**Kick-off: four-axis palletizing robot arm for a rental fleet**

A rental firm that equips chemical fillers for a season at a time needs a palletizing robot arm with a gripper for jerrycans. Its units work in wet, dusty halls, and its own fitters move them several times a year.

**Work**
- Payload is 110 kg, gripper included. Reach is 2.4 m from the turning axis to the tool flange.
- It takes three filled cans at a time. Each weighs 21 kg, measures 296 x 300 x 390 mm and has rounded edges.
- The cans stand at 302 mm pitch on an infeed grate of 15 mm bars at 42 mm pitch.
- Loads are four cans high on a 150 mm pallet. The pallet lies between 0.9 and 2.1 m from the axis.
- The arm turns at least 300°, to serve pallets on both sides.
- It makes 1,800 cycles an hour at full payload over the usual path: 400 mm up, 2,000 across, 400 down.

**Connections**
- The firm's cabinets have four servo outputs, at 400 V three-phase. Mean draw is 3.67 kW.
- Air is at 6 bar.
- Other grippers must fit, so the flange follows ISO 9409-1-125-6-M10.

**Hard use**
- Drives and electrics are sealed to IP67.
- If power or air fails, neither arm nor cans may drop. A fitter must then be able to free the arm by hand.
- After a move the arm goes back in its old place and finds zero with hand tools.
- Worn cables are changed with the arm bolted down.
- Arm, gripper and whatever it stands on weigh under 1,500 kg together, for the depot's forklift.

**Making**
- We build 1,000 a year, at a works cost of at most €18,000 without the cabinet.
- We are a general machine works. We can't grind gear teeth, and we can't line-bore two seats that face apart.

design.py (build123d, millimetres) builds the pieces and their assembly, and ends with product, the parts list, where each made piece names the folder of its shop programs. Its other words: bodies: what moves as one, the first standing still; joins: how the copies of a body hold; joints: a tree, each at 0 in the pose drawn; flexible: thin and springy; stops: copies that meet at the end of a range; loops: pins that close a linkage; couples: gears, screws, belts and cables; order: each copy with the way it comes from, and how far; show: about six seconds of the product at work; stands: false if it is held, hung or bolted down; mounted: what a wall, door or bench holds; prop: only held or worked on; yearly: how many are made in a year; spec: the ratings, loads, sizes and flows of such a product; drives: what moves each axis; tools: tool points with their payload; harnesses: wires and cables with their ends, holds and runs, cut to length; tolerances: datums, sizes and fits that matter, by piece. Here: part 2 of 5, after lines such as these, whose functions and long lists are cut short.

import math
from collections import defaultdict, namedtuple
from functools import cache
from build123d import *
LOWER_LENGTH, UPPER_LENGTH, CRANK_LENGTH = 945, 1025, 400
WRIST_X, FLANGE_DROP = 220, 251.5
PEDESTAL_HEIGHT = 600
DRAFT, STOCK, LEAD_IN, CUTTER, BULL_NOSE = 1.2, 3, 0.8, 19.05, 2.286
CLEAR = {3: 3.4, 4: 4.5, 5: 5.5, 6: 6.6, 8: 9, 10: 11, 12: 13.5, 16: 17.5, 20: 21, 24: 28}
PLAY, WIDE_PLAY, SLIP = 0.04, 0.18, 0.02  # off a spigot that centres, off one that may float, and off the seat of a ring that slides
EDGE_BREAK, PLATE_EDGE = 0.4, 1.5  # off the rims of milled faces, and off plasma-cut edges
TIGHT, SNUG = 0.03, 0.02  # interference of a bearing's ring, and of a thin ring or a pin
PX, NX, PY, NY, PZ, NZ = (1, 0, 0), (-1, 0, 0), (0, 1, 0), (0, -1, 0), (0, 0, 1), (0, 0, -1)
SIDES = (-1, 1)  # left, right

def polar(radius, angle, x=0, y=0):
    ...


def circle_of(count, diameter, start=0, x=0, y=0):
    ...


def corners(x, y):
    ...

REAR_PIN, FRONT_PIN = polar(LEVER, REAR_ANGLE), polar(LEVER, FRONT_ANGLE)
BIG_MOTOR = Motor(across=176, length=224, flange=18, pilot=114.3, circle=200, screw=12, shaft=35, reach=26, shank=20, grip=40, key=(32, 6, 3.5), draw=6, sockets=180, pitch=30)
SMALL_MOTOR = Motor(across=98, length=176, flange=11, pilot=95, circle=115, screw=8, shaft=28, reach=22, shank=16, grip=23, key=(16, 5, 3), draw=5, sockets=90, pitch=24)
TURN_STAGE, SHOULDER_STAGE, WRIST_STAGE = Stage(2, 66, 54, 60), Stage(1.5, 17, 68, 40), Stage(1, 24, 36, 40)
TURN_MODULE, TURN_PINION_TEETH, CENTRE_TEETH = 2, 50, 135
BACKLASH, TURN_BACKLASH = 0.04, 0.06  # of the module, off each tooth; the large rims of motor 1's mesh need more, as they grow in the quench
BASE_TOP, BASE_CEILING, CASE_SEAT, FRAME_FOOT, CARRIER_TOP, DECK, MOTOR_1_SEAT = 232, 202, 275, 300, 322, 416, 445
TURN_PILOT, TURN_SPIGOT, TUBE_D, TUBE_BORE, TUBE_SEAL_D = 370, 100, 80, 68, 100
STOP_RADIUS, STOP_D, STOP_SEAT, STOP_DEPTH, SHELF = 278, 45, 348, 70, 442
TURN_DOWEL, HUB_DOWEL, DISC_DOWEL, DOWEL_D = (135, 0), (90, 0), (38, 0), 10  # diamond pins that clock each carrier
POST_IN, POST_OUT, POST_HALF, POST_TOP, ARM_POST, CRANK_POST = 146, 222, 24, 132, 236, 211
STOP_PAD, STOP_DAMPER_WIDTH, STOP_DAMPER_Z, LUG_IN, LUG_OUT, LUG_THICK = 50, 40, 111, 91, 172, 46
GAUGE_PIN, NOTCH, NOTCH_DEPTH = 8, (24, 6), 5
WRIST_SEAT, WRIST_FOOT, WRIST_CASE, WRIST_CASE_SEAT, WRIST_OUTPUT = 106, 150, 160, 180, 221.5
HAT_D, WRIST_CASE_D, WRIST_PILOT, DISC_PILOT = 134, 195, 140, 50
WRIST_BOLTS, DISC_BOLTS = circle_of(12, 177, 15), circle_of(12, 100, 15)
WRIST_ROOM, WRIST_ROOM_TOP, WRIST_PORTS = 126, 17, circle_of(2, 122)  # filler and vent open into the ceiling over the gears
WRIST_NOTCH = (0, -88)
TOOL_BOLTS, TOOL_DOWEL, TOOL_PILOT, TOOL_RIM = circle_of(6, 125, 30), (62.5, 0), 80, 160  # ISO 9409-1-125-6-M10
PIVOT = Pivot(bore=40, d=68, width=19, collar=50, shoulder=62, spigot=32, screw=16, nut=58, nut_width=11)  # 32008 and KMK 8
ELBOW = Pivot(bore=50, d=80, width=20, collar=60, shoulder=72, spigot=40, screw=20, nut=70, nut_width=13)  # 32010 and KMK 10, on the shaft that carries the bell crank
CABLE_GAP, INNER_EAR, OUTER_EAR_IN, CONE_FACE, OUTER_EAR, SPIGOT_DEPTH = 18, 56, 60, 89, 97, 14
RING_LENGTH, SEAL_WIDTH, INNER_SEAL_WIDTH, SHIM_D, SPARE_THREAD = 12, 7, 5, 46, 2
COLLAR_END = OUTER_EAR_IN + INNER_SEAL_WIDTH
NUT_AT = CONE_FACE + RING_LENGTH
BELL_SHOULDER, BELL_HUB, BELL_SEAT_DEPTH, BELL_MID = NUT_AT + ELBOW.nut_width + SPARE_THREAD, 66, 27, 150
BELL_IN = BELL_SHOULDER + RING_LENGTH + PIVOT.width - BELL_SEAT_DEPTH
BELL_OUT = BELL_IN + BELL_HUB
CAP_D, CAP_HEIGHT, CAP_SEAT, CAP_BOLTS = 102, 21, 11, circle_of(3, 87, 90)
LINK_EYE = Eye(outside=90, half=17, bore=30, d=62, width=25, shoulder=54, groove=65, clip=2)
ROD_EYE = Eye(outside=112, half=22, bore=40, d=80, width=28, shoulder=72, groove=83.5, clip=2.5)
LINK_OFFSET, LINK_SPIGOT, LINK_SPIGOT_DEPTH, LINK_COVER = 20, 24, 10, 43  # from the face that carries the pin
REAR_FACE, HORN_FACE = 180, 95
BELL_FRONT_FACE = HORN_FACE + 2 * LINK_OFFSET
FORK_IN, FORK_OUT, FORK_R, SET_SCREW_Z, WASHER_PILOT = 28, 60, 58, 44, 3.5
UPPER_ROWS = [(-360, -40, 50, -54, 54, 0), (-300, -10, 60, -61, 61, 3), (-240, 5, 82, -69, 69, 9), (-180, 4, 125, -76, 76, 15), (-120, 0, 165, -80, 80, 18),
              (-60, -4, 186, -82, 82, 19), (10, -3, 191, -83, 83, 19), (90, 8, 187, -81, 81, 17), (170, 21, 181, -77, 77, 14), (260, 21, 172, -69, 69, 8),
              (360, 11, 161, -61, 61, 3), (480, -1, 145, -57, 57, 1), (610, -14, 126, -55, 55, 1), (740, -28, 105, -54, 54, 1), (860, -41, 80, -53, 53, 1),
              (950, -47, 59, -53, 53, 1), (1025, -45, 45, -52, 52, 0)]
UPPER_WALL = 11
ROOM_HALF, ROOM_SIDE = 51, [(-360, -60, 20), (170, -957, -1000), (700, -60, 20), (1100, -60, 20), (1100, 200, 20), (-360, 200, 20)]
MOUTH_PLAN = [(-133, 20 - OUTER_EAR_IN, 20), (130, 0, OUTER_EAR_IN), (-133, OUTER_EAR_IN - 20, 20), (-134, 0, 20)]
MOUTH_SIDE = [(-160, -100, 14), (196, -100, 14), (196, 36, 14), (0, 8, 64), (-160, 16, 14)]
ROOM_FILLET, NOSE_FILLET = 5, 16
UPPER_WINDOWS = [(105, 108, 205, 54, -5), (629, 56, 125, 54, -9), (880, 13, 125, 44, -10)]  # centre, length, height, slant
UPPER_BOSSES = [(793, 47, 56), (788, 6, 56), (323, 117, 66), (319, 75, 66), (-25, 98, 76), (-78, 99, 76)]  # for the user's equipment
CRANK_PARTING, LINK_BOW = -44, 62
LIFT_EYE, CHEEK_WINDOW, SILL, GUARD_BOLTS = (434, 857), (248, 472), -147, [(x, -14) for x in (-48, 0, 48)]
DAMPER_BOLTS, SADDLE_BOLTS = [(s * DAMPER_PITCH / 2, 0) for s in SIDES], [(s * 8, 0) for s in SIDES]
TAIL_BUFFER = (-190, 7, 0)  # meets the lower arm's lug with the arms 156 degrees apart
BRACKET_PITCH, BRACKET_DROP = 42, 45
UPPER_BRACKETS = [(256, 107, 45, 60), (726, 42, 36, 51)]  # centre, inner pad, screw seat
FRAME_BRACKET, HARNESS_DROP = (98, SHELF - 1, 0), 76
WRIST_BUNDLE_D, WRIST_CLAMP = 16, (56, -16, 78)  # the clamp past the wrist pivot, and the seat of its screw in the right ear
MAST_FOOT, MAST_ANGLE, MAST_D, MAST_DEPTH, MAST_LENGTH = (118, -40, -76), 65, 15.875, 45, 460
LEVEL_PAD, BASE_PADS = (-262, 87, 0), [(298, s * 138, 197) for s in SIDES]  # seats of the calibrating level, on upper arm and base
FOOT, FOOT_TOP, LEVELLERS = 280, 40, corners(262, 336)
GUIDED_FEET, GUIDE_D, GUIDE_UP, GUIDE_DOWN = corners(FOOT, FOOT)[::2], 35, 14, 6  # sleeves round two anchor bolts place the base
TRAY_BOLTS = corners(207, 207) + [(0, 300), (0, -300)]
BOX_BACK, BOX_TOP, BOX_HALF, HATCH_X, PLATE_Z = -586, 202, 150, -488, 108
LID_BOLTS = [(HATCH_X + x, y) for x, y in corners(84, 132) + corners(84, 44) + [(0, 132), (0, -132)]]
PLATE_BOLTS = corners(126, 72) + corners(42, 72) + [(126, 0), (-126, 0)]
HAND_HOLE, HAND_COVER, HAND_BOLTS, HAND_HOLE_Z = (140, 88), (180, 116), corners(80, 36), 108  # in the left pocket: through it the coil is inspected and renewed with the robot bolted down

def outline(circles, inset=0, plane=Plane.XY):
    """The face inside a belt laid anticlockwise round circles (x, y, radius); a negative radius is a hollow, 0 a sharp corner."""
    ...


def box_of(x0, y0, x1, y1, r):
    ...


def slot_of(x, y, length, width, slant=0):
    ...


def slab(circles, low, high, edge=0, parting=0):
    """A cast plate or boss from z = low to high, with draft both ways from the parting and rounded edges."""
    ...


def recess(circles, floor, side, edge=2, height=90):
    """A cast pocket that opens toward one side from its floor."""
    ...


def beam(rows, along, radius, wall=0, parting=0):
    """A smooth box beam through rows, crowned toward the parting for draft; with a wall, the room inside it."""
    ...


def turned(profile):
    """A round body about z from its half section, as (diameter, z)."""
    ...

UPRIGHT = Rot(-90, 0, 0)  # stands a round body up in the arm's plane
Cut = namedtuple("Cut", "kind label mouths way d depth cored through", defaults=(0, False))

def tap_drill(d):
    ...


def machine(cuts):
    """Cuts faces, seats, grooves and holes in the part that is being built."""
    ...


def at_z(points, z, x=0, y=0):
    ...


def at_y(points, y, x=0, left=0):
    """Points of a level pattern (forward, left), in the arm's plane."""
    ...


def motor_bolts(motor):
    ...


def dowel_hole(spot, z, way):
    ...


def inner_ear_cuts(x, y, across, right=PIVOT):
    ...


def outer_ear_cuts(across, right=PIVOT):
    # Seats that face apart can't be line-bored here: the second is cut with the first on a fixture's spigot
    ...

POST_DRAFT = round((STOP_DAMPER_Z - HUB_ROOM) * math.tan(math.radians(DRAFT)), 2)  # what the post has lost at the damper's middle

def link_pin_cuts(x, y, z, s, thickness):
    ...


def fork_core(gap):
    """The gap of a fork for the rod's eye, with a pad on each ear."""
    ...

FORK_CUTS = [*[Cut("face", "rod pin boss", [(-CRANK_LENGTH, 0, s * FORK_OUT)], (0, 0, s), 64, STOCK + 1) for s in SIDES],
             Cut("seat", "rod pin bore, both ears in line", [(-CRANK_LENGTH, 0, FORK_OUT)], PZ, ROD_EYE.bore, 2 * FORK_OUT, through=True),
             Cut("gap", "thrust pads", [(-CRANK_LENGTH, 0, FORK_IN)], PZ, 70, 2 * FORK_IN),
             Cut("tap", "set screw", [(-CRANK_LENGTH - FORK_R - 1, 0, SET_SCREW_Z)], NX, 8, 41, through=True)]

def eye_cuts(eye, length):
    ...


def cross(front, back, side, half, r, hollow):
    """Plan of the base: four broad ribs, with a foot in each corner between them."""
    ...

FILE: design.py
def bar_skin(eye, length, width, bow=0):
    """An I-section bar along x with an eye at each end; a bowed one is cranked toward +y."""
    r, half, thick = eye.outside / 2 + 2, width / 2, eye.half - 2
    if bow:
        knee = 200
        lower = [(90, -40, -50), (knee, bow - half - 200, -200)]
        upper = [(knee, bow + half - 240, 240), (38, 91, -50)]
        flute = [(76, 28, 8), (knee, bow - 8 - 212, -212), (length - knee, bow - 8 - 212, -212), (length - 76, 28, 8), (length - knee, bow + 8 - 228, 228), (knee, bow + 8 - 228, 228)]
    else:
        neck = math.ceil(math.sqrt((r + 80) ** 2 - (half + 80) ** 2)) + 2
        lower, upper = [(neck, -half - 80, -80)], [(neck, half + 80, -80)]
        flute = slot_of(length / 2, 0, length - eye.outside - 40, width - 24)
    far = lambda circles: [(length - x, y, radius) for x, y, radius in reversed(circles)]
    with BuildPart() as skin:
        add(slab([(0, 0, r), *lower, *far(lower), (length, 0, r), *far(upper), *upper], -thick, thick, 4))
        add([slab([(x, 0, eye.outside / 2 - 4)], -eye.half - STOCK, eye.half + STOCK) for x in (0, length)])
        add([recess(flute, s * (thick - 7), s, 4, 20) for s in SIDES], mode=Mode.SUBTRACT)
    return skin.part


def bar_cores(eye, length):
    return [slab([(x, 0, eye.shoulder / 2 - STOCK)], -eye.half - 30, eye.half + 30) for x in (0, length)]


ROD_BAR, REAR_BAR, FRONT_BAR = (ROD_EYE, LOWER_LENGTH, 56), (LINK_EYE, LOWER_LENGTH, 40, LINK_BOW), (LINK_EYE, UPPER_LENGTH, 42)


def bar(eye, length, *shape):
    with BuildPart() as link:
        add(bar_skin(eye, length, *shape))
        add(bar_cores(eye, length), mode=Mode.SUBTRACT)
        machine(eye_cuts(eye, length))
    return link.part


def make_parallel_rod():
    return bar(*ROD_BAR)


def make_rear_link():
    return bar(*REAR_BAR)


def make_front_link():
    return bar(*FRONT_BAR)


# ---------------------------------------------------------------- upper arm, bell crank and wrist


@cache
def upper_arm_skin():
    with BuildPart() as skin:
        add(beam(UPPER_ROWS, "x", 15))
        add(slab([(0, 0, 66)], -87, 87, 4))  # elbow ears
        add(slab([(0, 0, 56)], -OUTER_EAR - STOCK, OUTER_EAR + STOCK))
        add(slab([(UPPER_LENGTH, 0, 50)], -INNER_EAR - STOCK, INNER_EAR + STOCK))  # nose
        add(slab([(-CRANK_LENGTH, 0, FORK_R + 1)], 2 - FORK_OUT, FORK_OUT - 2, 6))  # tail fork
        add(slab([(-CRANK_LENGTH, 0, 30)], -FORK_OUT - STOCK, FORK_OUT + STOCK))
        add(slab(box_of(-288, 56, -232, 90, 7), -52, 52, 4))  # calibration pad
        add([slab([(x, y, 13)], -z - 2, -45) for x, y, z in UPPER_BOSSES])
        for s in SIDES:
            add(recess(slot_of(-160, 44, 104, 28), s * 68, s, 3, 30), mode=Mode.SUBTRACT)
            add(recess(slot_of(-270, 36, 76, 22, 16), s * 56, s, 3, 30), mode=Mode.SUBTRACT)
    return skin.part


@cache
def upper_arm_cores():
    with BuildPart() as mouth:
        extrude(outline(MOUTH_PLAN, plane=Plane.XZ), 120, both=True)
        extrude(outline(MOUTH_SIDE), OUTER_EAR, both=True, mode=Mode.INTERSECT)
        fillet(mouth.edges().filter_by(lambda edge: edge.center().Y > 0), ROOM_FILLET)
    with BuildPart() as core:
        add(beam([(x, low, high, left + 7 * (x < -90), right - 7 * (x < -90), lean) for x, low, high, left, right, lean in UPPER_ROWS[1:]], "x", 15, UPPER_WALL))
        add(slab(ROOM_SIDE, -ROOM_HALF, ROOM_HALF, ROOM_FILLET), mode=Mode.INTERSECT)
        with Locations((UPPER_LENGTH, 0, 0)):
            Box(96, 200, 200, mode=Mode.SUBTRACT)
        with Locations(*[(x, y, -pad - 15) for x, y, pad, _ in UPPER_BRACKETS]):
            Box(40, 66, 30, mode=Mode.SUBTRACT)  # pads of the cable brackets
        with Locations(TAIL_BUFFER):
            Box(56, 30, 200, mode=Mode.SUBTRACT)  # bridge behind the buffer
        add(mouth.part)
        add(slab(box_of(UPPER_LENGTH - 75, -90, UPPER_LENGTH + 100, 100, 20), -CABLE_GAP, CABLE_GAP, NOSE_FILLET))  # cable way through the nose
        add([slab(slot_of(*window), -115, 115) for window in UPPER_WINDOWS])
        add(fork_core(box_of(-500, -110, -292, 100, 20)))
    return [core.part]


UPPER_ARM_CUTS = [*outer_ear_cuts(116, ELBOW), *inner_ear_cuts(UPPER_LENGTH, 0, 104), *FORK_CUTS,
                  Cut("face", "buffer seat", [TAIL_BUFFER], NY, 52, 5), Cut("tap", "buffer stud", [TAIL_BUFFER], NY, 10, 15, through=True),
                  Cut("face", "level pad", [LEVEL_PAD], PY, (66, 116), STOCK + 1), Cut("tap", "level", [(*LEVEL_PAD[:2], s * 30) for s in SIDES], PY, 6, 10),
                  *[cut for x, y, z in UPPER_BOSSES for cut in (
                      Cut("face", "equipment boss", [(x, y, -z)], NZ, 28, 4), Cut("tap", "equipment hole", [(x, y, -z)], NZ, 8, 26, through=True))],
                  *[cut for x, y, pad, seat in UPPER_BRACKETS for s in SIDES for cut in (
                      Cut("spot", "bracket screw seats", [(x, y + k * BRACKET_PITCH / 2, s * seat) for k in SIDES], (0, 0, s), 16, 9),
                      Cut("drill", "bracket screws", [(x, y + k * BRACKET_PITCH / 2, s * seat) for k in SIDES], (0, 0, s), CLEAR[5], seat - pad + 1, through=True))]]


def make_upper_arm():
    with BuildPart() as arm:
        add(upper_arm_skin())
        add(upper_arm_cores(), mode=Mode.SUBTRACT)
        machine(UPPER_ARM_CUTS)
    return arm.part


@cache
def bell_crank_skin():
    with BuildPart() as skin:
        add(slab([(0, 0, 30), (*FRONT_PIN, 22), (*REAR_PIN, 22)], BELL_MID - 13, BELL_MID + 15, 5, BELL_MID))
        for s in SIDES:
            add(recess([(-4, 62, 30), (122, 146, 14), (-150, 118, 12)], BELL_MID, s, 0, 30), mode=Mode.SUBTRACT)
        add(slab([(0, 0, 54)], BELL_IN - STOCK, BELL_OUT + STOCK, parting=BELL_MID))
        add(slab([(*REAR_PIN, 42)], BELL_MID - 16, REAR_FACE + STOCK, 2, BELL_MID))
        add(slab([(*FRONT_PIN, 42)], BELL_FRONT_FACE - STOCK, BELL_MID + 20, 2, BELL_MID))
    return skin.part


@cache
def bell_crank_cores():
    return [slab([(0, 0, 28)], BELL_IN - 35, BELL_OUT + 35, parting=BELL_MID)]


BELL_CRANK_CUTS = [*[cut for z, s in ((BELL_IN, -1), (BELL_OUT, 1)) for cut in (
                       Cut("face", "hub", [(0, 0, z)], (0, 0, s), 112, STOCK + 1, 50), Cut("seat", "bearing seat", [(0, 0, z)], (0, 0, s), PIVOT.d - TIGHT, BELL_SEAT_DEPTH, 52))],
                   Cut("bore", "shoulder", [(0, 0, BELL_OUT - BELL_SEAT_DEPTH)], PZ, PIVOT.shoulder, BELL_HUB - 2 * BELL_SEAT_DEPTH, 52, True),
                   Cut("tap", "cap screws", at_z(CAP_BOLTS, BELL_OUT), PZ, 5, 12),
                   *link_pin_cuts(*REAR_PIN, REAR_FACE, 1, REAR_FACE - BELL_MID + 16), *link_pin_cuts(*FRONT_PIN, BELL_FRONT_FACE, -1, BELL_MID + 20 - BELL_FRONT_FACE)]


def make_bell_crank():
    with BuildPart() as bell:
        add(bell_crank_skin())
        add(bell_crank_cores(), mode=Mode.SUBTRACT)
        machine(BELL_CRANK_CUTS)
    return bell.part


MAST_WAY = (*polar(1, MAST_ANGLE), 0)
MAST_SCREW = polar(-22, MAST_ANGLE, *MAST_FOOT[:2])


@cache
def wrist_housing_skin():
    heel = [(0, 0, 55), (122, -132, 14)]
    with BuildPart() as skin:
        add(Pos(WRIST_X, 0) * UPRIGHT * turned([(0, -162), (215, -162), (215, -124), (203, -117), (110, -110), (0, -110)]))
        add(slab([*heel, (200, -132, 14), (186, -88, -28), (128, -52, 10)], -91, 0, 5))  # left ear, with the mast's lug
        add(slab([*heel, (246, -132, 14), (560, 60, -300), (*FRONT_PIN, 44), (98, 76, -56)], 0, 91, 5))  # right ear and horn
        add(slab([(0, 0, 53)], -OUTER_EAR - STOCK, OUTER_EAR + STOCK))
        add(slab([(*FRONT_PIN, 36)], OUTER_EAR_IN, HORN_FACE + STOCK))
        add(recess([(58, -48, 9), (120, -104, 9), (72, -30, 9)], -87, -1, 3, 30), mode=Mode.SUBTRACT)
        add(recess([(76, -30, 14), (140, -96, 14), (226, -96, 14), (222, 120, 14), (110, 66, -78)], 78, 1, 5, 30), mode=Mode.SUBTRACT)
    return skin.part


@cache
def wrist_housing_cores():
    with BuildPart() as core:
        add(slab([(-80, -150, 14), (84, -150, 14), (124, -138, -26), (320, -98, 14), (320, 260, 14), (-80, 260, 14)], -OUTER_EAR_IN, OUTER_EAR_IN, 5))
        add(slab([(0, 0, 28)], -130, 130))
        add(Pos(WRIST_X, 0) * UPRIGHT * turned([(0, -170), (HAT_D - 2 * STOCK, -170), (HAT_D - 2 * STOCK, -116), (112, -104), (0, -104)]))
        add(slab(box_of(90, -200, 350, -WRIST_FOOT - STOCK, 10), -130, 130))  # print
    return [core.part]


WRIST_HOUSING_CUTS = [Cut("face", "reducer face", [(WRIST_X, -WRIST_FOOT, 0)], NY, 222, 7, 124),
                      Cut("seat", "motor flange bore", [(WRIST_X, -WRIST_FOOT, 0)], NY, HAT_D, WRIST_FOOT - WRIST_SEAT + 2, 110),
                      Cut("tap", "reducer screws", at_y(WRIST_BOLTS, -WRIST_FOOT, WRIST_X), NY, 8, 23),
                      *outer_ear_cuts(110),
                      *[Cut("tap", "cap screws", [(x, s * y, s * OUTER_EAR) for x, y in CAP_BOLTS], (0, 0, s), 5, 12) for s in SIDES],
                      *link_pin_cuts(*FRONT_PIN, HORN_FACE, 1, HORN_FACE - OUTER_EAR_IN),
                      Cut("spot", "clamp screw seat", [WRIST_CLAMP], PZ, 12, 14),
                      Cut("drill", "clamp screw", [WRIST_CLAMP], PZ, CLEAR[5], WRIST_CLAMP[2] - OUTER_EAR_IN, through=True),
                      Cut("tap", "mast set screw", [(*MAST_SCREW, -91)], NZ, 6, 12, through=True),
                      Cut("spot", "mast seat", [MAST_FOOT], MAST_WAY, 26, 16),
                      Cut("ream", "mast socket", [MAST_FOOT], MAST_WAY, 16, MAST_DEPTH + 1)]


def make_wrist_housing():
    with BuildPart() as wrist:
        add(wrist_housing_skin())
        add(wrist_housing_cores(), mode=Mode.SUBTRACT)
        machine(WRIST_HOUSING_CUTS)
    return wrist.part


# ---------------------------------------------------------------- turned pieces: half sections as (diameter, z)
BELL_NUT_AT = BELL_OUT - BELL_SEAT_DEPTH + PIVOT.width + RING_LENGTH
SHAFT_SCREW_AT, BELL_SCREW_AT, NUT_PITCH, RELIEF, RELIEF_WIDTH = 92, 178, 1.5, 2.3, 3
PIVOT_NUTS, BELL_NUTS = [(PIVOT, NUT_AT)], [(ELBOW, NUT_AT), (PIVOT, BELL_NUT_AT)]


def nut_thread(size, at):
    """Diameter, start and end of the thread under a lock nut."""
    return size.bore, at - 1, at + size.nut_width + SPARE_THREAD


def shaft_section(nuts, screw):
    """A stub shaft: spigot and collar, then a journal and a thread for each nut."""
    root = nuts[0][0]
    start, end, spigot = INNER_EAR - SPIGOT_DEPTH + 1, COLLAR_END, root.spigot - PLAY
    outside = [(spigot - 2, start), (spigot, start + 1), (spigot, INNER_EAR), (root.collar - 1, INNER_EAR), (root.collar, INNER_EAR + 1.5), (root.collar, end)]
    for size, at in nuts:
        shoulder, (d, _, end) = end, nut_thread(size, at)
        outside += [(d - SLIP, shoulder), (d - SLIP, at - 3), (d, at - 2), (d, end - 1.2), (d - 2.4, end)]
    hole, counterbore = CLEAR[root.screw], 1.5 * root.screw + 1
    return outside, [(hole, start), (hole, screw), (counterbore, screw), (counterbore, end)]


def ring_section(bore, steps, edge=0.4):
    """A stepped ring from (diameter, from, to), with its ends broken."""
    outside = [point for d, low, high in steps for point in ((d, low), (d, high))]
    (d0, z0), (d1, z1) = outside[0], outside[-1]
    inside = [(bore + 2 * edge, z0), (bore, z0 + edge), (bore, z1 - edge), (bore + 2 * edge, z1)] if bore else [(0, z0), (0, z1)]
    return [(d0 - 2 * edge, z0), (d0, z0 + edge), *outside[1:-1], (d1, z1 - edge), (d1 - 2 * edge, z1)], inside


def rounded_piece(section):
    outside, inside = section
    return turned(outside + inside[::-1])


LINK_SEAT = LINK_OFFSET - LINK_EYE.width / 2
GEAR_LOW, GEAR_HIGH, GEAR_BEARING, GEAR_BEARING_D = CARRIER_TOP + 4, 384, 10, 100  # ball bearings 6816
SUN_RIM, CENTRE_RIM, GEAR_SEAT = (324, 342), (372, 394), GEAR_BEARING_D - SNUG
SPACER_HEIGHT, DISC_HEIGHT, HAT_HEIGHT, STOP_TIP = 82, FLANGE_DROP - WRIST_OUTPUT, WRIST_CASE - WRIST_SEAT, -122
TUBE_GROOVE = (76.5, GEAR_HIGH + GEAR_BEARING, 2.65)  # DIN 471, 80 x 2.5


def tip_diameter(module, teeth):
    return module * (teeth + 2)


PIVOT_SHAFT, BELL_SHAFT = shaft_section(PIVOT_NUTS, SHAFT_SCREW_AT), shaft_section(BELL_NUTS, BELL_SCREW_AT)
SEALING_RING, ELBOW_RING = [ring_section(size.bore + 0.1, [(size.collar, 0, 9), (size.d + 2, 9, RING_LENGTH)]) for size in (PIVOT, ELBOW)]
SHIM_RING = ring_section(PIVOT.bore + 0.1, [(SHIM_D, COLLAR_END, CONE_FACE - PIVOT.width)])
GUIDE_SLEEVE = ring_section(26, [(GUIDE_D - SLIP, -GUIDE_DOWN, GUIDE_UP - 0.5)], LEAD_IN)
LINK_PIN = ring_section(CLEAR[12], [(LINK_SPIGOT - PLAY, 1 - LINK_SPIGOT_DEPTH, 0), (38, 0, LINK_SEAT), (LINK_EYE.bore + TIGHT, LINK_SEAT, 29)], LEAD_IN)
COVER_WASHER = ring_section(CLEAR[12], [(LINK_EYE.bore - 0.2, 30, LINK_SEAT + LINK_EYE.width), (38, LINK_SEAT + LINK_EYE.width, 38), (80, 38, LINK_COVER)])
ROD_PIN_D, ROD_PIN_HEAD = ROD_EYE.bore + SNUG, FORK_OUT + 6  # drawn in by its thread, over a long taper, until the head seats
ROD_PIN = ([(ROD_EYE.bore - 2, -FORK_OUT), (ROD_PIN_D, 5 - FORK_OUT), (ROD_PIN_D, FORK_OUT), (52, FORK_OUT), (52, ROD_PIN_HEAD - 1), (50, ROD_PIN_HEAD)], [(0, -FORK_OUT), (0, ROD_PIN_HEAD)])
WASHER_NOSE, WASHER_FACE, WASHER_FIT = ROD_EYE.width / 2 + 0.1, FORK_IN - 0.1, ROD_EYE.d + 0.1  # pushed into the rod's eye; its bevel leads it into the fork
THRUST_WASHER = ([(50, WASHER_NOSE), (50, ROD_EYE.half - WASHER_PILOT), (WASHER_FIT - 1, ROD_EYE.half - WASHER_PILOT), (WASHER_FIT, ROD_EYE.half - WASHER_PILOT + 0.5),
                  (WASHER_FIT, ROD_EYE.half), (92, ROD_EYE.half), (92, WASHER_FACE - 2.5), (82, WASHER_FACE)], [(ROD_EYE.bore + 0.5, z) for z in (WASHER_NOSE, WASHER_FACE)])
PIVOT_CAP = ([(CAP_D - 1, 0), (CAP_D, 0.5), (CAP_D, CAP_HEIGHT - 2), (CAP_D - 4, CAP_HEIGHT)], [(74, 0), (74, CAP_HEIGHT - 2.5), (0, CAP_HEIGHT - 2.5), (0, CAP_HEIGHT)])
STOP_NECK, STOP_NECK_D, STOP_HEAD_D, TUBE_FOOT, TUBE_LAND = -73, 30, 33, TUBE_D + 2 * TIGHT, TUBE_D - SLIP
STOP_PIN = ring_section(0, [(STOP_HEAD_D, STOP_TIP - 6, STOP_TIP), (STOP_NECK_D, STOP_TIP, STOP_NECK), (STOP_D - PLAY, STOP_NECK, STOP_DEPTH)], 1.5)
CABLE_TUBE = ring_section(TUBE_BORE, [(TUBE_FOOT, 290, CARRIER_TOP), (86, CARRIER_TOP, GEAR_LOW), (TUBE_LAND, GEAR_LOW, DECK + 6)], 1.5)
CENTRE_GEAR = ([(tip_diameter(*TURN_STAGE[:2]), z) for z in SUN_RIM] + [(124, SUN_RIM[1]), (124, CENTRE_RIM[0])] + [(tip_diameter(TURN_MODULE, CENTRE_TEETH), z) for z in CENTRE_RIM],
               [(GEAR_BEARING_D + 2, SUN_RIM[0]), (GEAR_SEAT, SUN_RIM[0] + 1), (GEAR_SEAT, GEAR_LOW + GEAR_BEARING), (94, GEAR_LOW + GEAR_BEARING),
                (94, GEAR_HIGH), (GEAR_SEAT, GEAR_HIGH), (GEAR_SEAT, CENTRE_RIM[1] - 1), (GEAR_BEARING_D + 2, CENTRE_RIM[1])])
MOTOR_FLANGE = (ring_section(0, [(WRIST_CASE_D, 0, WRIST_CASE - WRIST_FOOT), (HAT_D - WIDE_PLAY, WRIST_CASE - WRIST_FOOT, HAT_HEIGHT)], LEAD_IN)[0],
                [(WRIST_PILOT + 1, 0), (WRIST_PILOT, 0.5), (WRIST_PILOT, 4), (WRIST_ROOM, 4), (WRIST_ROOM, WRIST_ROOM_TOP), (SMALL_MOTOR.pilot, WRIST_ROOM_TOP),
                 (SMALL_MOTOR.pilot, HAT_HEIGHT - 0.5), (SMALL_MOTOR.pilot + 1, HAT_HEIGHT)])
TOOL_FLANGE = (ring_section(0, [(TOOL_RIM, 0, 8), (164, 8, DISC_HEIGHT)], LEAD_IN)[0],
               [(TOOL_PILOT + 2, 0), (TOOL_PILOT, 1), (TOOL_PILOT, 8), (DISC_PILOT, 8), (DISC_PILOT, DISC_HEIGHT - 1), (DISC_PILOT + 2, DISC_HEIGHT)])
SPACER = ring_section(64, [(TOOL_PILOT - PLAY, -SPACER_HEIGHT - 6, -SPACER_HEIGHT), (150, -SPACER_HEIGHT, 0), (TOOL_PILOT - PLAY, 0, 6)], LEAD_IN)


def shaft(section, nuts):
    with BuildPart() as stub:
        add(rounded_piece(section))
        for d, start, _ in (nut_thread(*nut) for nut in nuts):  # thread reliefs
            add(ring(d - RELIEF, d + 1, -RELIEF_WIDTH, start), mode=Mode.SUBTRACT)
    return stub.part


def drilled(section, cuts):
    with BuildPart() as piece:
        add(rounded_piece(section))
        machine(cuts)
    return piece.part


def make_pivot_shaft():
    return shaft(PIVOT_SHAFT, PIVOT_NUTS)


def make_bell_crank_shaft():
    return shaft(BELL_SHAFT, BELL_NUTS)


def make_sealing_ring():
    return rounded_piece(SEALING_RING)


def make_elbow_sealing_ring():
    return rounded_piece(ELBOW_RING)


def make_shim_ring():
    return rounded_piece(SHIM_RING)


def make_guide_sleeve():
    return rounded_piece(GUIDE_SLEEVE)


def make_link_pin():
    return rounded_piece(LINK_PIN)


def make_cover_washer():
    return rounded_piece(COVER_WASHER)


def make_thrust_washer():
    return rounded_piece(THRUST_WASHER)


ROD_PIN_CUTS = [Cut("tap", "puller thread", [(0, 0, -FORK_OUT)], NZ, 16, 24)]
STOP_PIN_CUTS = [Cut("tap", "retaining screw", [(0, 0, STOP_DEPTH)], PZ, 12, 32)]
PIVOT_CAP_CUTS = [Cut("drill", "screws", at_z(CAP_BOLTS, CAP_HEIGHT), PZ, CLEAR[5], CAP_HEIGHT, through=True), Cut("spot", "counterbores", at_z(CAP_BOLTS, CAP_SEAT), PZ, 9.5, CAP_HEIGHT - CAP_SEAT)]
MOTOR_FLANGE_CUTS = [Cut("drill", "reducer screws", at_z(WRIST_BOLTS, WRIST_CASE - WRIST_FOOT), PZ, CLEAR[8], WRIST_CASE - WRIST_FOOT, through=True),
                     Cut("tap", "motor screws", at_z(motor_bolts(SMALL_MOTOR), HAT_HEIGHT), PZ, 8, 17),
                     Cut("drill", "oil ways", at_z(WRIST_PORTS, HAT_HEIGHT), PZ, tap_drill(5), HAT_HEIGHT - WRIST_ROOM_TOP + 1),
                     Cut("tap", "filler and vent", at_z(WRIST_PORTS, HAT_HEIGHT), PZ, 5, 10)]
TOOL_FLANGE_CUTS = [Cut("drill", "carrier screws", at_z(DISC_BOLTS, 0), NZ, CLEAR[8], DISC_HEIGHT, through=True), Cut("spot", "counterbores", at_z(DISC_BOLTS, 18), NZ, 14, 18),
                    Cut("tap", "tool screws", at_z(TOOL_BOLTS, 0), NZ, 10, DISC_HEIGHT, through=True), dowel_hole(TOOL_DOWEL, 0, NZ),
                    dowel_hole(DISC_DOWEL, DISC_HEIGHT, PZ), Cut("slot", "zero notch", at_z([WRIST_NOTCH], DISC_HEIGHT), PZ, (*NOTCH, 90), 2 * NOTCH_DEPTH)]
SPACER_CUTS = [Cut("drill", "tool screws", at_z(TOOL_BOLTS, 0), PZ, CLEAR[10], SPACER_HEIGHT, through=True), dowel_hole(TOOL_DOWEL, 0, PZ), dowel_hole(TOOL_DOWEL, -SPACER_HEIGHT, NZ)]


def make_rod_pin():
    return drilled(ROD_PIN, ROD_PIN_CUTS)


def make_stop_pin():
    return drilled(STOP_PIN, STOP_PIN_CUTS)


def make_pivot_cap():
    return drilled(PIVOT_CAP, PIVOT_CAP_CUTS)


def make_motor_flange():
    return drilled(MOTOR_FLANGE, MOTOR_FLANGE_CUTS)


def make_tool_flange():
    return drilled(TOOL_FLANGE, TOOL_FLANGE_CUTS)


def make_gripper_spacer():
    return drilled(SPACER, SPACER_CUTS)


def ring(bore, outside, width, z=0):
    return turned([(bore, z), (outside, z), (outside, z + width), (bore, z + width)])


def make_cable_tube():
    with BuildPart() as tube:
        add(rounded_piece(CABLE_TUBE))
        add(ring(TUBE_GROOVE[0], TUBE_D + 2, TUBE_GROOVE[2], TUBE_GROOVE[1]), mode=Mode.SUBTRACT)
    return tube.part


SLEEVE_D, SLEEVE_BORE = 42, 29


def make_stop_sleeve():
    return ring(SLEEVE_BORE, SLEEVE_D, STOP_NECK - STOP_TIP, STOP_TIP)


def make_hose_mast():
    return ring(0, MAST_D, MAST_LENGTH)


# ---------------------------------------------------------------- gears


def gear_face(module, teeth, backlash=BACKLASH):
    """Involute teeth of 20 degrees, the first centred on x."""
    pitch = module * teeth / 2
    base, root, tip = pitch * math.cos(math.radians(20)), pitch - 1.25 * module, pitch + module
    involute = lambda r: math.tan(math.acos(base / r)) - math.acos(base / r)
    half = lambda r: math.degrees((math.pi / 2 - backlash) / teeth + involute(pitch) - involute(max(r, base)))
    foot = max(root, base)
    with BuildSketch() as gear:
        with BuildLine():
            for k in range(teeth):
                middle = 360 * k / teeth
                for s in SIDES:
                    ThreePointArc([polar(r, middle + s * half(r)) for r in (foot, (foot + tip) / 2, tip)])
                    if root < base:
                        Line(polar(root, middle + s * half(base)), polar(base, middle + s * half(base)))
                Line(polar(tip, middle - half(tip)), polar(tip, middle + half(tip)))
                Line(polar(root, middle + half(root)), polar(root, middle + 360 / teeth - half(root)))
        make_face()
    return gear.sketch.face()


def cut_teeth(module, teeth, low, high, backlash=BACKLASH):
    """Cuts the tooth gaps in a rim of the part that is being built."""
    rim = Wire.make_circle(tip_diameter(module, teeth) / 2 + 1)
    extrude(Pos(0, 0, low) * Face(rim, [gear_face(module, teeth, backlash).outer_wire()]), high - low, PZ, mode=Mode.SUBTRACT)


# Motor 1 starts and stops the centre gear in every swing, so only a thin web carries its rim; oil runs off through the holes
WEB, WEB_HUB, WEB_D, WEB_HOLE, WEB_HOLES = 6, 140, 254, 25, circle_of(6, 216)
WEB_DEPTH = (CENTRE_RIM[1] - CENTRE_RIM[0] - WEB) / 2
CENTRE_GEAR_CUTS = [*[Cut("recess", "web", [(0, 0, z)], way, WEB_D, WEB_DEPTH, WEB_HUB) for z, way in zip(CENTRE_RIM, (NZ, PZ))],
                    Cut("drill", "web holes", at_z(WEB_HOLES, CENTRE_RIM[1] - WEB_DEPTH), PZ, WEB_HOLE, WEB, through=True)]


def make_centre_gear():
    with BuildPart() as gear:
        add(rounded_piece(CENTRE_GEAR))
        machine(CENTRE_GEAR_CUTS)
        cut_teeth(*TURN_STAGE[:2], *SUN_RIM)
        cut_teeth(TURN_MODULE, CENTRE_TEETH, *CENTRE_RIM, TURN_BACKLASH)
    return gear.part


Pinion = namedtuple("Pinion", "motor module teeth low high hub screw backlash", defaults=[BACKLASH])  # low and high: the teeth, from the motor's flange
TURN_PINION = Pinion(BIG_MOTOR, TURN_MODULE, TURN_PINION_TEETH, -74, -50, 36, "M6x100", TURN_BACKLASH)  # the hub bears on the shaft's end against the one-sided tooth load
SHOULDER_PINION = Pinion(BIG_MOTOR, *SHOULDER_STAGE[:2], -64, -47, 0, "M6x90")
WRIST_PINION = Pinion(SMALL_MOTOR, *WRIST_STAGE[:2], -51, -39, 0, "M5x60")


def pinion_section(p):
    """Without a hub, the shank seats on the floor of the shaft's bore."""
    shank, mouth, floor = p.motor.shank + TIGHT, -p.motor.reach, p.motor.grip - p.motor.reach
    steps = [(p.hub, p.high, mouth), (shank, mouth, floor - 0.5)] if p.hub else [(shank, p.high, floor)]
    return ring_section(0, [(tip_diameter(p.module, p.teeth), p.low, p.high), *steps], 0.5)


def keyseat(motor):
    length, width, depth = motor.key
    return Cut("slot", "keyseat", [(motor.shank / 2 + 0.5, 0, motor.grip / 2 - motor.reach)], PX, (length, width, 90), depth + 0.5)


def pinion(p):
    with BuildPart() as gear:
        add(rounded_piece(pinion_section(p)))
        cut_teeth(p.module, p.teeth, p.low, p.high, p.backlash)
        Hole(CLEAR[p.motor.draw] / 2)
        machine([keyseat(p.motor)])
    return gear.part


def make_turn_pinion():
    return pinion(TURN_PINION)


def make_shoulder_pinion():
    return pinion(SHOULDER_PINION)


def make_wrist_pinion():
    return pinion(WRIST_PINION)

# ---------------------------------------------------------------- moulded pieces
END_COVER, END_WALL, END_SEAT, END_BOLTS = 16, 3.5, 4, circle_of(4, 174, 22.5)
DAMPER, DAMPER_SEAT, BUSH_D, BUSH_FLANGE = (72, 108, 24), 9, 8, 1.5


def octagon(across, r):
    return [(*spot, r) for spot in circle_of(8, (across - 2 * r) / math.cos(math.pi / 8), 22.5)]


def motor_cover_hollow():
    with BuildPart() as hollow:
        add(slab(octagon(BIG_MOTOR.across - 2 * END_WALL, 5), 0, END_COVER - END_WALL, 1))
        add([recess([(x, y, 9), (1.2 * x, 1.2 * y, 11)], -1, 1, 0, 20) for x, y in END_BOLTS], mode=Mode.SUBTRACT)
    return hollow.part


def make_motor_cover():
    with BuildPart() as cover:
        add(slab(octagon(BIG_MOTOR.across, 8), 0, END_COVER, 3))
        add(turned([(0, END_COVER), (76, END_COVER), (74, END_COVER + 1), (0, END_COVER + 1)]))
        add(motor_cover_hollow(), mode=Mode.SUBTRACT)
        for x, y in END_BOLTS:
            add(recess([(x, y, 6), (1.2 * x, 1.2 * y, 8)], END_SEAT, 1, 0.8, 20), mode=Mode.SUBTRACT)
        machine([Cut("drill", "screws", at_z(END_BOLTS, END_SEAT), PZ, CLEAR[5], END_SEAT)])
    return cover.part


def make_crank_damper():
    length, width, height = DAMPER
    with BuildPart() as block:
        add(slab(box_of(-length / 2, -width / 2, length / 2, width / 2, 8), 0, height, 4))
        add([recess([(x, y, 7)], DAMPER_SEAT, 1, 0, height) for x, y in DAMPER_BOLTS], mode=Mode.SUBTRACT)
        machine([Cut("drill", "bushes", at_z(DAMPER_BOLTS, DAMPER_SEAT), PZ, BUSH_D - 0.3, DAMPER_SEAT)])
    return block.part


SADDLE_GAP, SADDLE_DEPTH = math.floor(2 * (POST_HALF - POST_DRAFT)), POST_OUT - POST_IN
STOP_DAMPER = (SADDLE_GAP + 2 * STOP_PAD, STOP_DAMPER_WIDTH, SADDLE_DEPTH + DAMPER_SEAT)
STOP_DAMPER_CUTS = [Cut("face", "gap for the post", [(0, -STOP_DAMPER_WIDTH / 2 - 0.5, -(SADDLE_DEPTH + CUTTER) / 2)], PY, (SADDLE_GAP, SADDLE_DEPTH + CUTTER), STOP_DAMPER_WIDTH + 0.5),
                    Cut("drill", "bushes", at_z(SADDLE_BOLTS, DAMPER_SEAT), PZ, BUSH_D, DAMPER_SEAT, through=True)]


def make_stop_damper():
    with BuildPart() as saddle:
        with Locations((0, 0, DAMPER_SEAT)):
            Box(*STOP_DAMPER, align=(Align.CENTER, Align.CENTER, Align.MAX))
        machine(STOP_DAMPER_CUTS)
    return saddle.part


# ---------------------------------------------------------------- sheet pieces of the robot
THIN, THICK, BOARD, STANDOFF = 3.04, 4.76, 1.6, 16
GASKET, GASKET_GAP = 4, 3.3  # 40 Shore A, free and squeezed
BRACKET_WIDTH, BRACKET_LEG, BRACKET_TOE = 30, 58, 32
MEASURE_BOARD, MEASURE_AT, BRAKE_BOARD, BRAKE_AT, BATTERY_AT = (124, 100), (0, -58), (124, 40), (0, 92), (0, 28)
BUTTONS, BUTTON_HOLE, BATTERY_BOLTS = [(x, 6) for x in (-36, -12, 12, 36)], 12, [(-42, 0), (42, 0)]
POWER_SOCKET, POWER_BOLTS, POWER_CUT_OUT = (-48, 0), corners(51.5, 16), (82, 35)  # bulkhead housing of size 16 B
ROUND_SOCKETS, SOCKET_THREADS, BATTERY_EAR, BATTERY_HEIGHT = [(36, 18), (84, 24), (72, -26)], (20, 16, 16), 2, 36


# Behind the power socket the four motor cables are stripped to their braids, which a bare clamp presses all round. Its zinc-plated bracket and the connector plate
# join them to the socket's housing, and so to the screens of the floor cable
SCREENS_D, SCREEN_BRACKET, SCREEN_CLAMP_AT, SCREEN_DROP, SCREEN_BOLTS = 25, (60, 26, 90), 78, 25, [(s * 20, 17) for s in SIDES]
SCREEN_PAD = (-29.5, -46)  # where the lead of the resolver screens is soldered into the measurement board


def board_holes(size):
    return corners(size[0] / 2 - 5, size[1] / 2 - 5)


def pierce(points, d, x=0, y=0):
    """Round holes in the sketch that is being built."""
    with Locations(*[(x + u, y + v) for u, v in points]):
        Circle(d / 2, mode=Mode.SUBTRACT)


def cut_rims(face):
    """Outline and windows of a plate's face, without its round holes."""
    return [face.outer_wire(), *[wire for wire in face.inner_wires() if len(wire.edges()) > 1]]


def plate(sketch, thickness, cuts=(), edge=0):
    with BuildPart() as flat:
        extrude(sketch, thickness, PZ)
        if edge:
            chamfer([run for face in flat.faces().filter_by(Plane.XY) for rim in cut_rims(face) for run in rim.edges()], edge)
        if cuts:
            machine(cuts)
    return flat.part


def lid_blank():
    with BuildSketch() as blank:
        with Locations((-26, 0)):  # it stands out over the plugs as a roof
            RectangleRounded(244, 2 * BOX_HALF - 10, 10)
        pierce(LID_BOLTS, CLEAR[5], -HATCH_X)
        pierce(BUTTONS, BUTTON_HOLE, *BRAKE_AT)
    return blank.sketch


BOARD_SCREWS = [(x + u, y + v) for size, (x, y) in ((MEASURE_BOARD, MEASURE_AT), (BRAKE_BOARD, BRAKE_AT)) for u, v in board_holes(size)]
STANDOFFS = BOARD_SCREWS + [(BATTERY_AT[0] + u, BATTERY_AT[1] + v) for u, v in BATTERY_BOLTS]
BUTTON_ROW, BUTTON_GUARD, BUTTON_GUARD_BOLTS = (BRAKE_AT[0], BRAKE_AT[1] + BUTTONS[0][1]), 9.53, [(s * 68, 0) for s in SIDES]
LID_CUTS = [Cut("drill", "standoffs", at_z(STANDOFFS, THICK), PZ, 4.2, THICK, through=True),
            Cut("tap", "button guard", at_z(BUTTON_GUARD_BOLTS, THICK, *BUTTON_ROW), PZ, 5, THICK, through=True)]


def make_lid():
    return plate(lid_blank(), THICK, LID_CUTS)


def button_guard_blank():
    with BuildSketch() as blank:
        RectangleRounded(160, 38, 8)
    return blank.sketch


# Each brake button lies 4 below the top of a well that only a fingertip enters
BUTTON_GUARD_CUTS = [Cut("drill", "wells", [(x, 0, BUTTON_GUARD) for x, _ in BUTTONS], PZ, 18, BUTTON_GUARD, through=True),
                     Cut("drill", "screws", at_z(BUTTON_GUARD_BOLTS, BUTTON_GUARD), PZ, CLEAR[5], BUTTON_GUARD, through=True)]


def make_button_guard():
    return plate(button_guard_blank(), BUTTON_GUARD, BUTTON_GUARD_CUTS)


COVER_SHEET = 1.52


def window_guard_blank():
    with BuildSketch() as blank:
        SlotOverall(141, 47)
        pierce(GUARD_BOLTS, CLEAR[5])
    return blank.sketch


def make_window_guard():
    return plate(window_guard_blank(), COVER_SHEET)


def bottom_plate_blank():
    """It closes the base from below, and the coil of the harness lies on it."""
    with BuildSketch() as blank:
        add(outline(cross(366, 393, 320, 201, 34, 60)))
        pierce(TRAY_BOLTS, 6)
    return blank.sketch


def make_bottom_plate():
    return plate(bottom_plate_blank(), COVER_SHEET)


def hand_cover_blank():
    with BuildSketch() as blank:
        RectangleRounded(*HAND_COVER, 12)
        pierce(HAND_BOLTS, 6)
    return blank.sketch


def make_hand_hole_cover():
    return plate(hand_cover_blank(), COVER_SHEET)


RUBBER_CORNER = 8


def gasket_blank(outside, inside, bolts, x):
    with BuildSketch() as blank:
        RectangleRounded(*outside, RUBBER_CORNER)
        RectangleRounded(*inside, RUBBER_CORNER, mode=Mode.SUBTRACT)
        pierce(bolts, CLEAR[5], x)
    return blank.sketch


LID_GASKET, PLATE_GASKET = ((184, 286), (152, 236), LID_BOLTS, -HATCH_X), ((268, 160), (236, 128), PLATE_BOLTS, 0)


def make_lid_gasket():
    return plate(gasket_blank(*LID_GASKET), GASKET)


def make_plate_gasket():
    return plate(gasket_blank(*PLATE_GASKET), GASKET)


def connector_plate_blank():
    with BuildSketch() as blank:
        RectangleRounded(280, 168, 8)
        pierce(PLATE_BOLTS, CLEAR[5])
        with Locations(POWER_SOCKET):
            RectangleRounded(*POWER_CUT_OUT, 3, mode=Mode.SUBTRACT)
    return blank.sketch


CONNECTOR_PLATE_CUTS = [Cut("tap", "power socket", at_z(POWER_BOLTS, THICK, *POWER_SOCKET), PZ, 4, THICK, through=True),
                        Cut("tap", "screen bracket", [(POWER_SOCKET[0] + x, -SCREEN_DROP - y, THICK) for x, y in SCREEN_BOLTS], PZ, 5, THICK, through=True),
                        *[Cut("fine", "round socket", at_z([spot], THICK), PZ, d, THICK, through=True) for spot, d in zip(ROUND_SOCKETS, SOCKET_THREADS)]]


def make_connector_plate():
    return plate(connector_plate_blank(), THICK, CONNECTOR_PLATE_CUTS)


def angle_section(leg_a, leg_b, thickness, plane, bend=1):
    """A right-angle bend with its heel at the origin and an inside radius of so many thicknesses."""
    with BuildSketch(plane) as section:
        Polygon((0, 0), (leg_a, 0), (leg_a, thickness), (thickness, thickness), (thickness, leg_b), (0, leg_b), align=None)
        fillet(section.vertices().sort_by_distance((thickness, thickness, 0))[0], bend * thickness)
        fillet(section.vertices().sort_by_distance((0, 0, 0))[0], (bend + 1) * thickness)
    return section.sketch


BRACKET_HOLES, TIE_SLOTS, TIE_SLOT = [(0, s * BRACKET_PITCH / 2) for s in SIDES], (22, 50), (10, 5.5)


def bracket(drop, hole, thickness):
    with BuildPart() as angle:
        extrude(angle_section(drop + BRACKET_TOE, BRACKET_LEG, thickness, Plane((0, -drop, 0), PY, PX)), BRACKET_WIDTH / 2, both=True)
        machine([Cut("drill", "screws", at_z(BRACKET_HOLES, thickness), PZ, hole, thickness)])
        with BuildSketch(Plane.XZ.offset(drop)):
            with Locations(*[(0, z) for z in TIE_SLOTS]):
                SlotOverall(*TIE_SLOT)
        extrude(amount=-thickness, mode=Mode.SUBTRACT)
    return angle.part


def make_cable_bracket():
    return bracket(BRACKET_DROP, 5, THICK)


def make_harness_bracket():
    return bracket(HARNESS_DROP, CLEAR[5], THIN)


def make_screen_bracket():
    width, foot, leg = SCREEN_BRACKET
    with BuildPart() as angle:
        extrude(angle_section(foot, leg, THIN, Plane((0, 0, 0), PY, PX)), width / 2, both=True)
        machine([Cut("drill", "screws", at_z(SCREEN_BOLTS, THIN), PZ, CLEAR[5], THIN), Cut("drill", "clamp", [(0, THIN, SCREEN_CLAMP_AT)], PY, CLEAR[5], THIN)])
    return angle.part


def bare_board(size, wire_holes=()):
    with BuildSketch() as blank:
        Rectangle(*size)
        pierce(board_holes(size), 3.2)
        for hole in wire_holes:
            pierce([hole], 1.25)
    return plate(blank.sketch, BOARD)


def make_measurement_board():
    return bare_board(MEASURE_BOARD, [SCREEN_PAD])


def make_brake_board():
    return bare_board(BRAKE_BOARD)


# ---------------------------------------------------------------- pedestal: under its top plate
TOP_PLATE, FLOOR_PLATE, COLUMN_D, COLUMN_WALL, GUSSET = 31.75, 25.4, 508, 12.7, 12.7
FOOT_SEAT = TOP_PLATE - 1  # four seats are milled into one plane after welding
COLUMN_HEIGHT = PEDESTAL_HEIGHT - FOOT_SEAT - FLOOR_PLATE
TOP_PLATE_CUTS = [Cut("face", "foot seats", at_z(corners(FOOT, FOOT), FOOT_SEAT), PZ, 156, 1),
                  Cut("seat", "guide sleeves", at_z(GUIDED_FEET, FOOT_SEAT), PZ, GUIDE_D, GUIDE_DOWN),
                  Cut("tap", "robot bolts", at_z(corners(FOOT, FOOT), FOOT_SEAT), PZ, 24, FOOT_SEAT, through=True)]
FLOOR_PLATE_CUTS = [Cut("drill", "floor anchors", at_z(corners(350, 230) + corners(230, 350), FLOOR_PLATE), PZ, 24, FLOOR_PLATE, through=True)]


def pedestal_blank():
    with BuildSketch() as blank:
        RectangleRounded(820, 820, 20)
        Circle(200, mode=Mode.SUBTRACT)
    return blank.sketch


def gusset_blank():
    with BuildSketch() as blank:
        Polygon((15, 0), (190, 0), (190, 25), (110, COLUMN_HEIGHT), (15, COLUMN_HEIGHT), (0, COLUMN_HEIGHT - 15), (0, 15), align=None)
    return blank.sketch


def make_top_plate():
    return plate(pedestal_blank(), TOP_PLATE, TOP_PLATE_CUTS, PLATE_EDGE)


def make_floor_plate():
    return plate(pedestal_blank(), FLOOR_PLATE, FLOOR_PLATE_CUTS, PLATE_EDGE)


def make_column():
    return ring(COLUMN_D - 2 * COLUMN_WALL, COLUMN_D, COLUMN_HEIGHT)


def free_edges(face):
    """The two edges of a gusset's side that no weld covers."""
    return face.edges().sort_by(Axis.X)[-2:]


def make_gusset():
    with BuildPart() as gusset:
        extrude(gusset_blank(), GUSSET)
        chamfer([edge for face in gusset.faces().filter_by(Plane.XY) for edge in free_edges(face)], PLATE_EDGE)
    return gusset.part


# ---------------------------------------------------------------- gripper: x along it, y toward the jaws, z = 0 at the tool flange
GRIP_PLATE, RAIL_HEIGHT, RAIL_Y, RAIL_LENGTH, RAIL_PITCH, CARRIAGE_Y = 12.7, 30, 136, 192, 60, 115
OPENING, SQUEEZE = 71, 29  # the cylinders' stroke, outward and inward from the cans
GRIP_UNDER = -SPACER_HEIGHT - GRIP_PLATE
JAW_X, JAW_Y, JAW_WIDTH, JAW_HEIGHT, JAW_NOTCH, RAIL_SPREAD, ROD_DROP = 238, 165, 450, 484, (90, 26), 192, 38
# A jaw carries 342 N m at its head, and its outer face tapers with that moment to the thin foot
JAW_PLATE, JAW_FOOT, JAW_TAPER_AT, JAW_THREAD = 19.05, 6.35, 110, 12
JAW_SLOPE = math.degrees(math.atan2(JAW_PLATE - JAW_FOOT, JAW_HEIGHT - JAW_TAPER_AT))
KNEE_BAR, KNEE_LENGTH, KNEE_LEG, KNEE_WEB, KNEE_BOLTS = (44.45, 76.2), 95, 11, 12, [(s * 15, -z) for s in SIDES for z in (30, 64)]
LINING, LINING_DROP = (420, 376), 290  # rubber on each jaw's inner face
WALL_Y, WALL_WIDTH, WALL_HEIGHT, WALL_WING, WING_GAP, FINGER, FINGER_PITCH, FINGERS = -141, 926, 564, 40, 24, (22, 45), 42, 21
WALL_SHEET, WALL_BEND, WALL_GAP, RIB_SHEET = THICK, 1.25, 1, 12.7  # the wall ends just under the plate
PAD, PAD_DROP = (190, 300, 3), 372  # rubber behind each can
CAN, CAN_PITCH, CAN_CORNER = (296, JAW_Y - 2 * PAD[2] - WALL_Y, 390), 302, 60
# A rubber wedge behind each jaw lies against the outer corner of the end can, so that none leaves the row without forcing its jaw open
KEEPER, KEEPER_TOE, KEEPER_ANGLE, KEEPER_DROP = (22, 200, 20), 10.5, 40, 400
KEEPER_X = CAN_PITCH + CAN[0] / 2 - CAN_CORNER * (1 - math.tan(math.radians(KEEPER_ANGLE / 2))) + KEEPER_TOE / math.tan(math.radians(KEEPER_ANGLE))
# Four bars on top of the plate carry the clamping moment from the rails to the back wall
INNER_SPAR, OUTER_SPAR = 82, 462
SPAR, SPAR_LENGTH, SPAR_MITRE, SPAR_Y, SPAR_XS, SPAR_BOLTS = (12.7, 38.1), 420, 30, 6, [s * x for s in SIDES for x in (INNER_SPAR, OUTER_SPAR)], [(0, 63 * k) for k in range(-2, 4)]
# The cans press the back wall against six ribs, on which it hangs by countersunk screws. Two screws draw each rib's head against the plate, the middle ribs' through the spars
RIB_XS = [k * CAN_PITCH + s * INNER_SPAR for k in (-1, 0, 1) for s in SIDES]
RIB_DEPTH, RIB_HEIGHT, RIB_HEAD, RIB_FOOT = 60, 545, 30, 12
RIB_BOLTS, RIB_THREAD = (13, 26), 16  # behind the wall's face
WALL_BOLTS, WALL_THREAD, SUNK_HEAD = (-104, -530), 13, 11.2  # ISO 10642 M5
RAIL_XS = [s * JAW_X + k * RAIL_SPREAD for s in SIDES for k in SIDES]
CARRIAGE_BOLTS, CARRIAGE_THREAD = corners(16, 25), 6  # HGH20HA: blind holes M5 x 6, into which the screws reach 5
CYLINDER_BOLTS, CYLINDER_Y = corners(37, 100), 2
RIB_HEAD_BOLTS, SPAR_END_BOLTS = [[(x, WALL_Y - back) for x in row for back in RIB_BOLTS] for row in (RIB_XS, (-OUTER_SPAR, OUTER_SPAR))]
VALVE_AT, VALVE_BOLTS, GRIP_BRACKET = (400, -20), [(0, -62), (0, 62)], (205, 44)
VALVE_HALF, VALVE_TOP, VALVE_PITCH, VALVE_PORTS, VALVE_INLETS, FITTING = 32, 64, 20, (-25, 5), [(8, 20), (-14, 20)], 10
CYLINDER_BORE, CAP_HALF, CAP_AT = 50, 32, 80
# A check valve in each closing port keeps the jaw clamped if a tube fails, and air in the opening line unseats it. The port is G 1/8
PORT_THREAD, PORT_PITCH, PORT_DEPTH, CHECK_VALVE, TEE, PILOT_AT, PILOT_REACH = 9.73, 0.907, 6.5, 44, 30, 17, 20
# Each jaw's tubes and switch lead pass the plate in a grommet; those of the far jaw go on under it in a sleeve, on clamps (x, y, heading)
GROMMETS, GROMMET_HOLE, LOOM_D, LOOM_DROP, LOOM_CLAMPS = [(390, -112), (390, 72)], 16, 12, 42, [(238, -122, 180), (40, -122, 180), (-98, -90, 140)]
SWITCH_AT, SWITCH_SOCKETS = (32, -30, -RAIL_HEIGHT - ROD_DROP), [(-38, 20), (34, 20)]  # a switch on each cylinder tells that its jaw stands on a can
# centre, length, width and slant
JAW_SLOTS = [(56 * k, -z, 66, 36, 90) for k in range(-3, 4) for z in range((106, 67, 106, 145)[abs(k)], 430, 78)] + [(s * 116, -45, 56, 22, 0) for s in SIDES]
WALL_ROWS = [([(x + 36 * (row % 2), -70 - 68 * row) for x in range(-396, 397 - row % 2, 72)], 34 if row < 2 else 56) for row in range(7)]  # holes and their size
WALL_CUTS = [Cut("drill", "screws", [(x, 0, z) for x in RIB_XS for z in WALL_BOLTS], PY, CLEAR[5], WALL_SHEET, through=True)]


def gripper_plate_blank():
    with BuildSketch() as blank:
        with Locations((0, 13)):
            RectangleRounded(950, 442, 16)
        with Locations(*[(s * JAW_X, 218) for s in SIDES]):
            RectangleRounded(300, 190, 40, mode=Mode.SUBTRACT)
        with Locations(*[(s * x, -18) for s in SIDES for x in (142, 325)]):
            RectangleRounded(66, 220, 24, mode=Mode.SUBTRACT)
        Circle(TOOL_PILOT / 2 - 2, mode=Mode.SUBTRACT)
    return blank.sketch


GRIPPER_PLATE_CUTS = [Cut("seat", "spacer pilot", [(0, 0, GRIP_PLATE)], PZ, TOOL_PILOT, GRIP_PLATE, TOOL_PILOT - 4, True),
                      Cut("ream", "dowel", at_z([TOOL_DOWEL], GRIP_PLATE), PZ, DOWEL_D, GRIP_PLATE, through=True),
                      Cut("drill", "tool screws", at_z(TOOL_BOLTS, GRIP_PLATE), PZ, CLEAR[10], GRIP_PLATE, through=True),
                      Cut("drill", "grommets", at_z(GROMMETS, GRIP_PLATE), PZ, GROMMET_HOLE, GRIP_PLATE, through=True),
                      Cut("drill", "spars and clamps", at_z([(x, y) for x in SPAR_XS for _, y in SPAR_BOLTS] + [(x, y) for x, y, _ in LOOM_CLAMPS], GRIP_PLATE), PZ, CLEAR[5], GRIP_PLATE, through=True),
                      Cut("drill", "ribs", at_z(RIB_HEAD_BOLTS, 0), NZ, CLEAR[6], GRIP_PLATE, through=True),
                      Cut("tap", "ends of the outer spars", at_z(SPAR_END_BOLTS, GRIP_PLATE), PZ, 6, GRIP_PLATE, through=True),
                      Cut("tap", "rails, cylinders and valves", at_z(
                          [(x, RAIL_Y + k * RAIL_PITCH) for x in RAIL_XS for k in (-1, 0, 1)] + [(s * JAW_X + x, CYLINDER_Y + y) for s in SIDES for x, y in CYLINDER_BOLTS]
                          + [(u + x, v + y) for (u, v), holes in ((VALVE_AT, VALVE_BOLTS), (GRIP_BRACKET, BRACKET_HOLES)) for x, y in holes], GRIP_PLATE), PZ, 5, GRIP_PLATE, through=True)]


def make_gripper_plate():
    return plate(gripper_plate_blank(), GRIP_PLATE, GRIPPER_PLATE_CUTS, PLATE_EDGE)
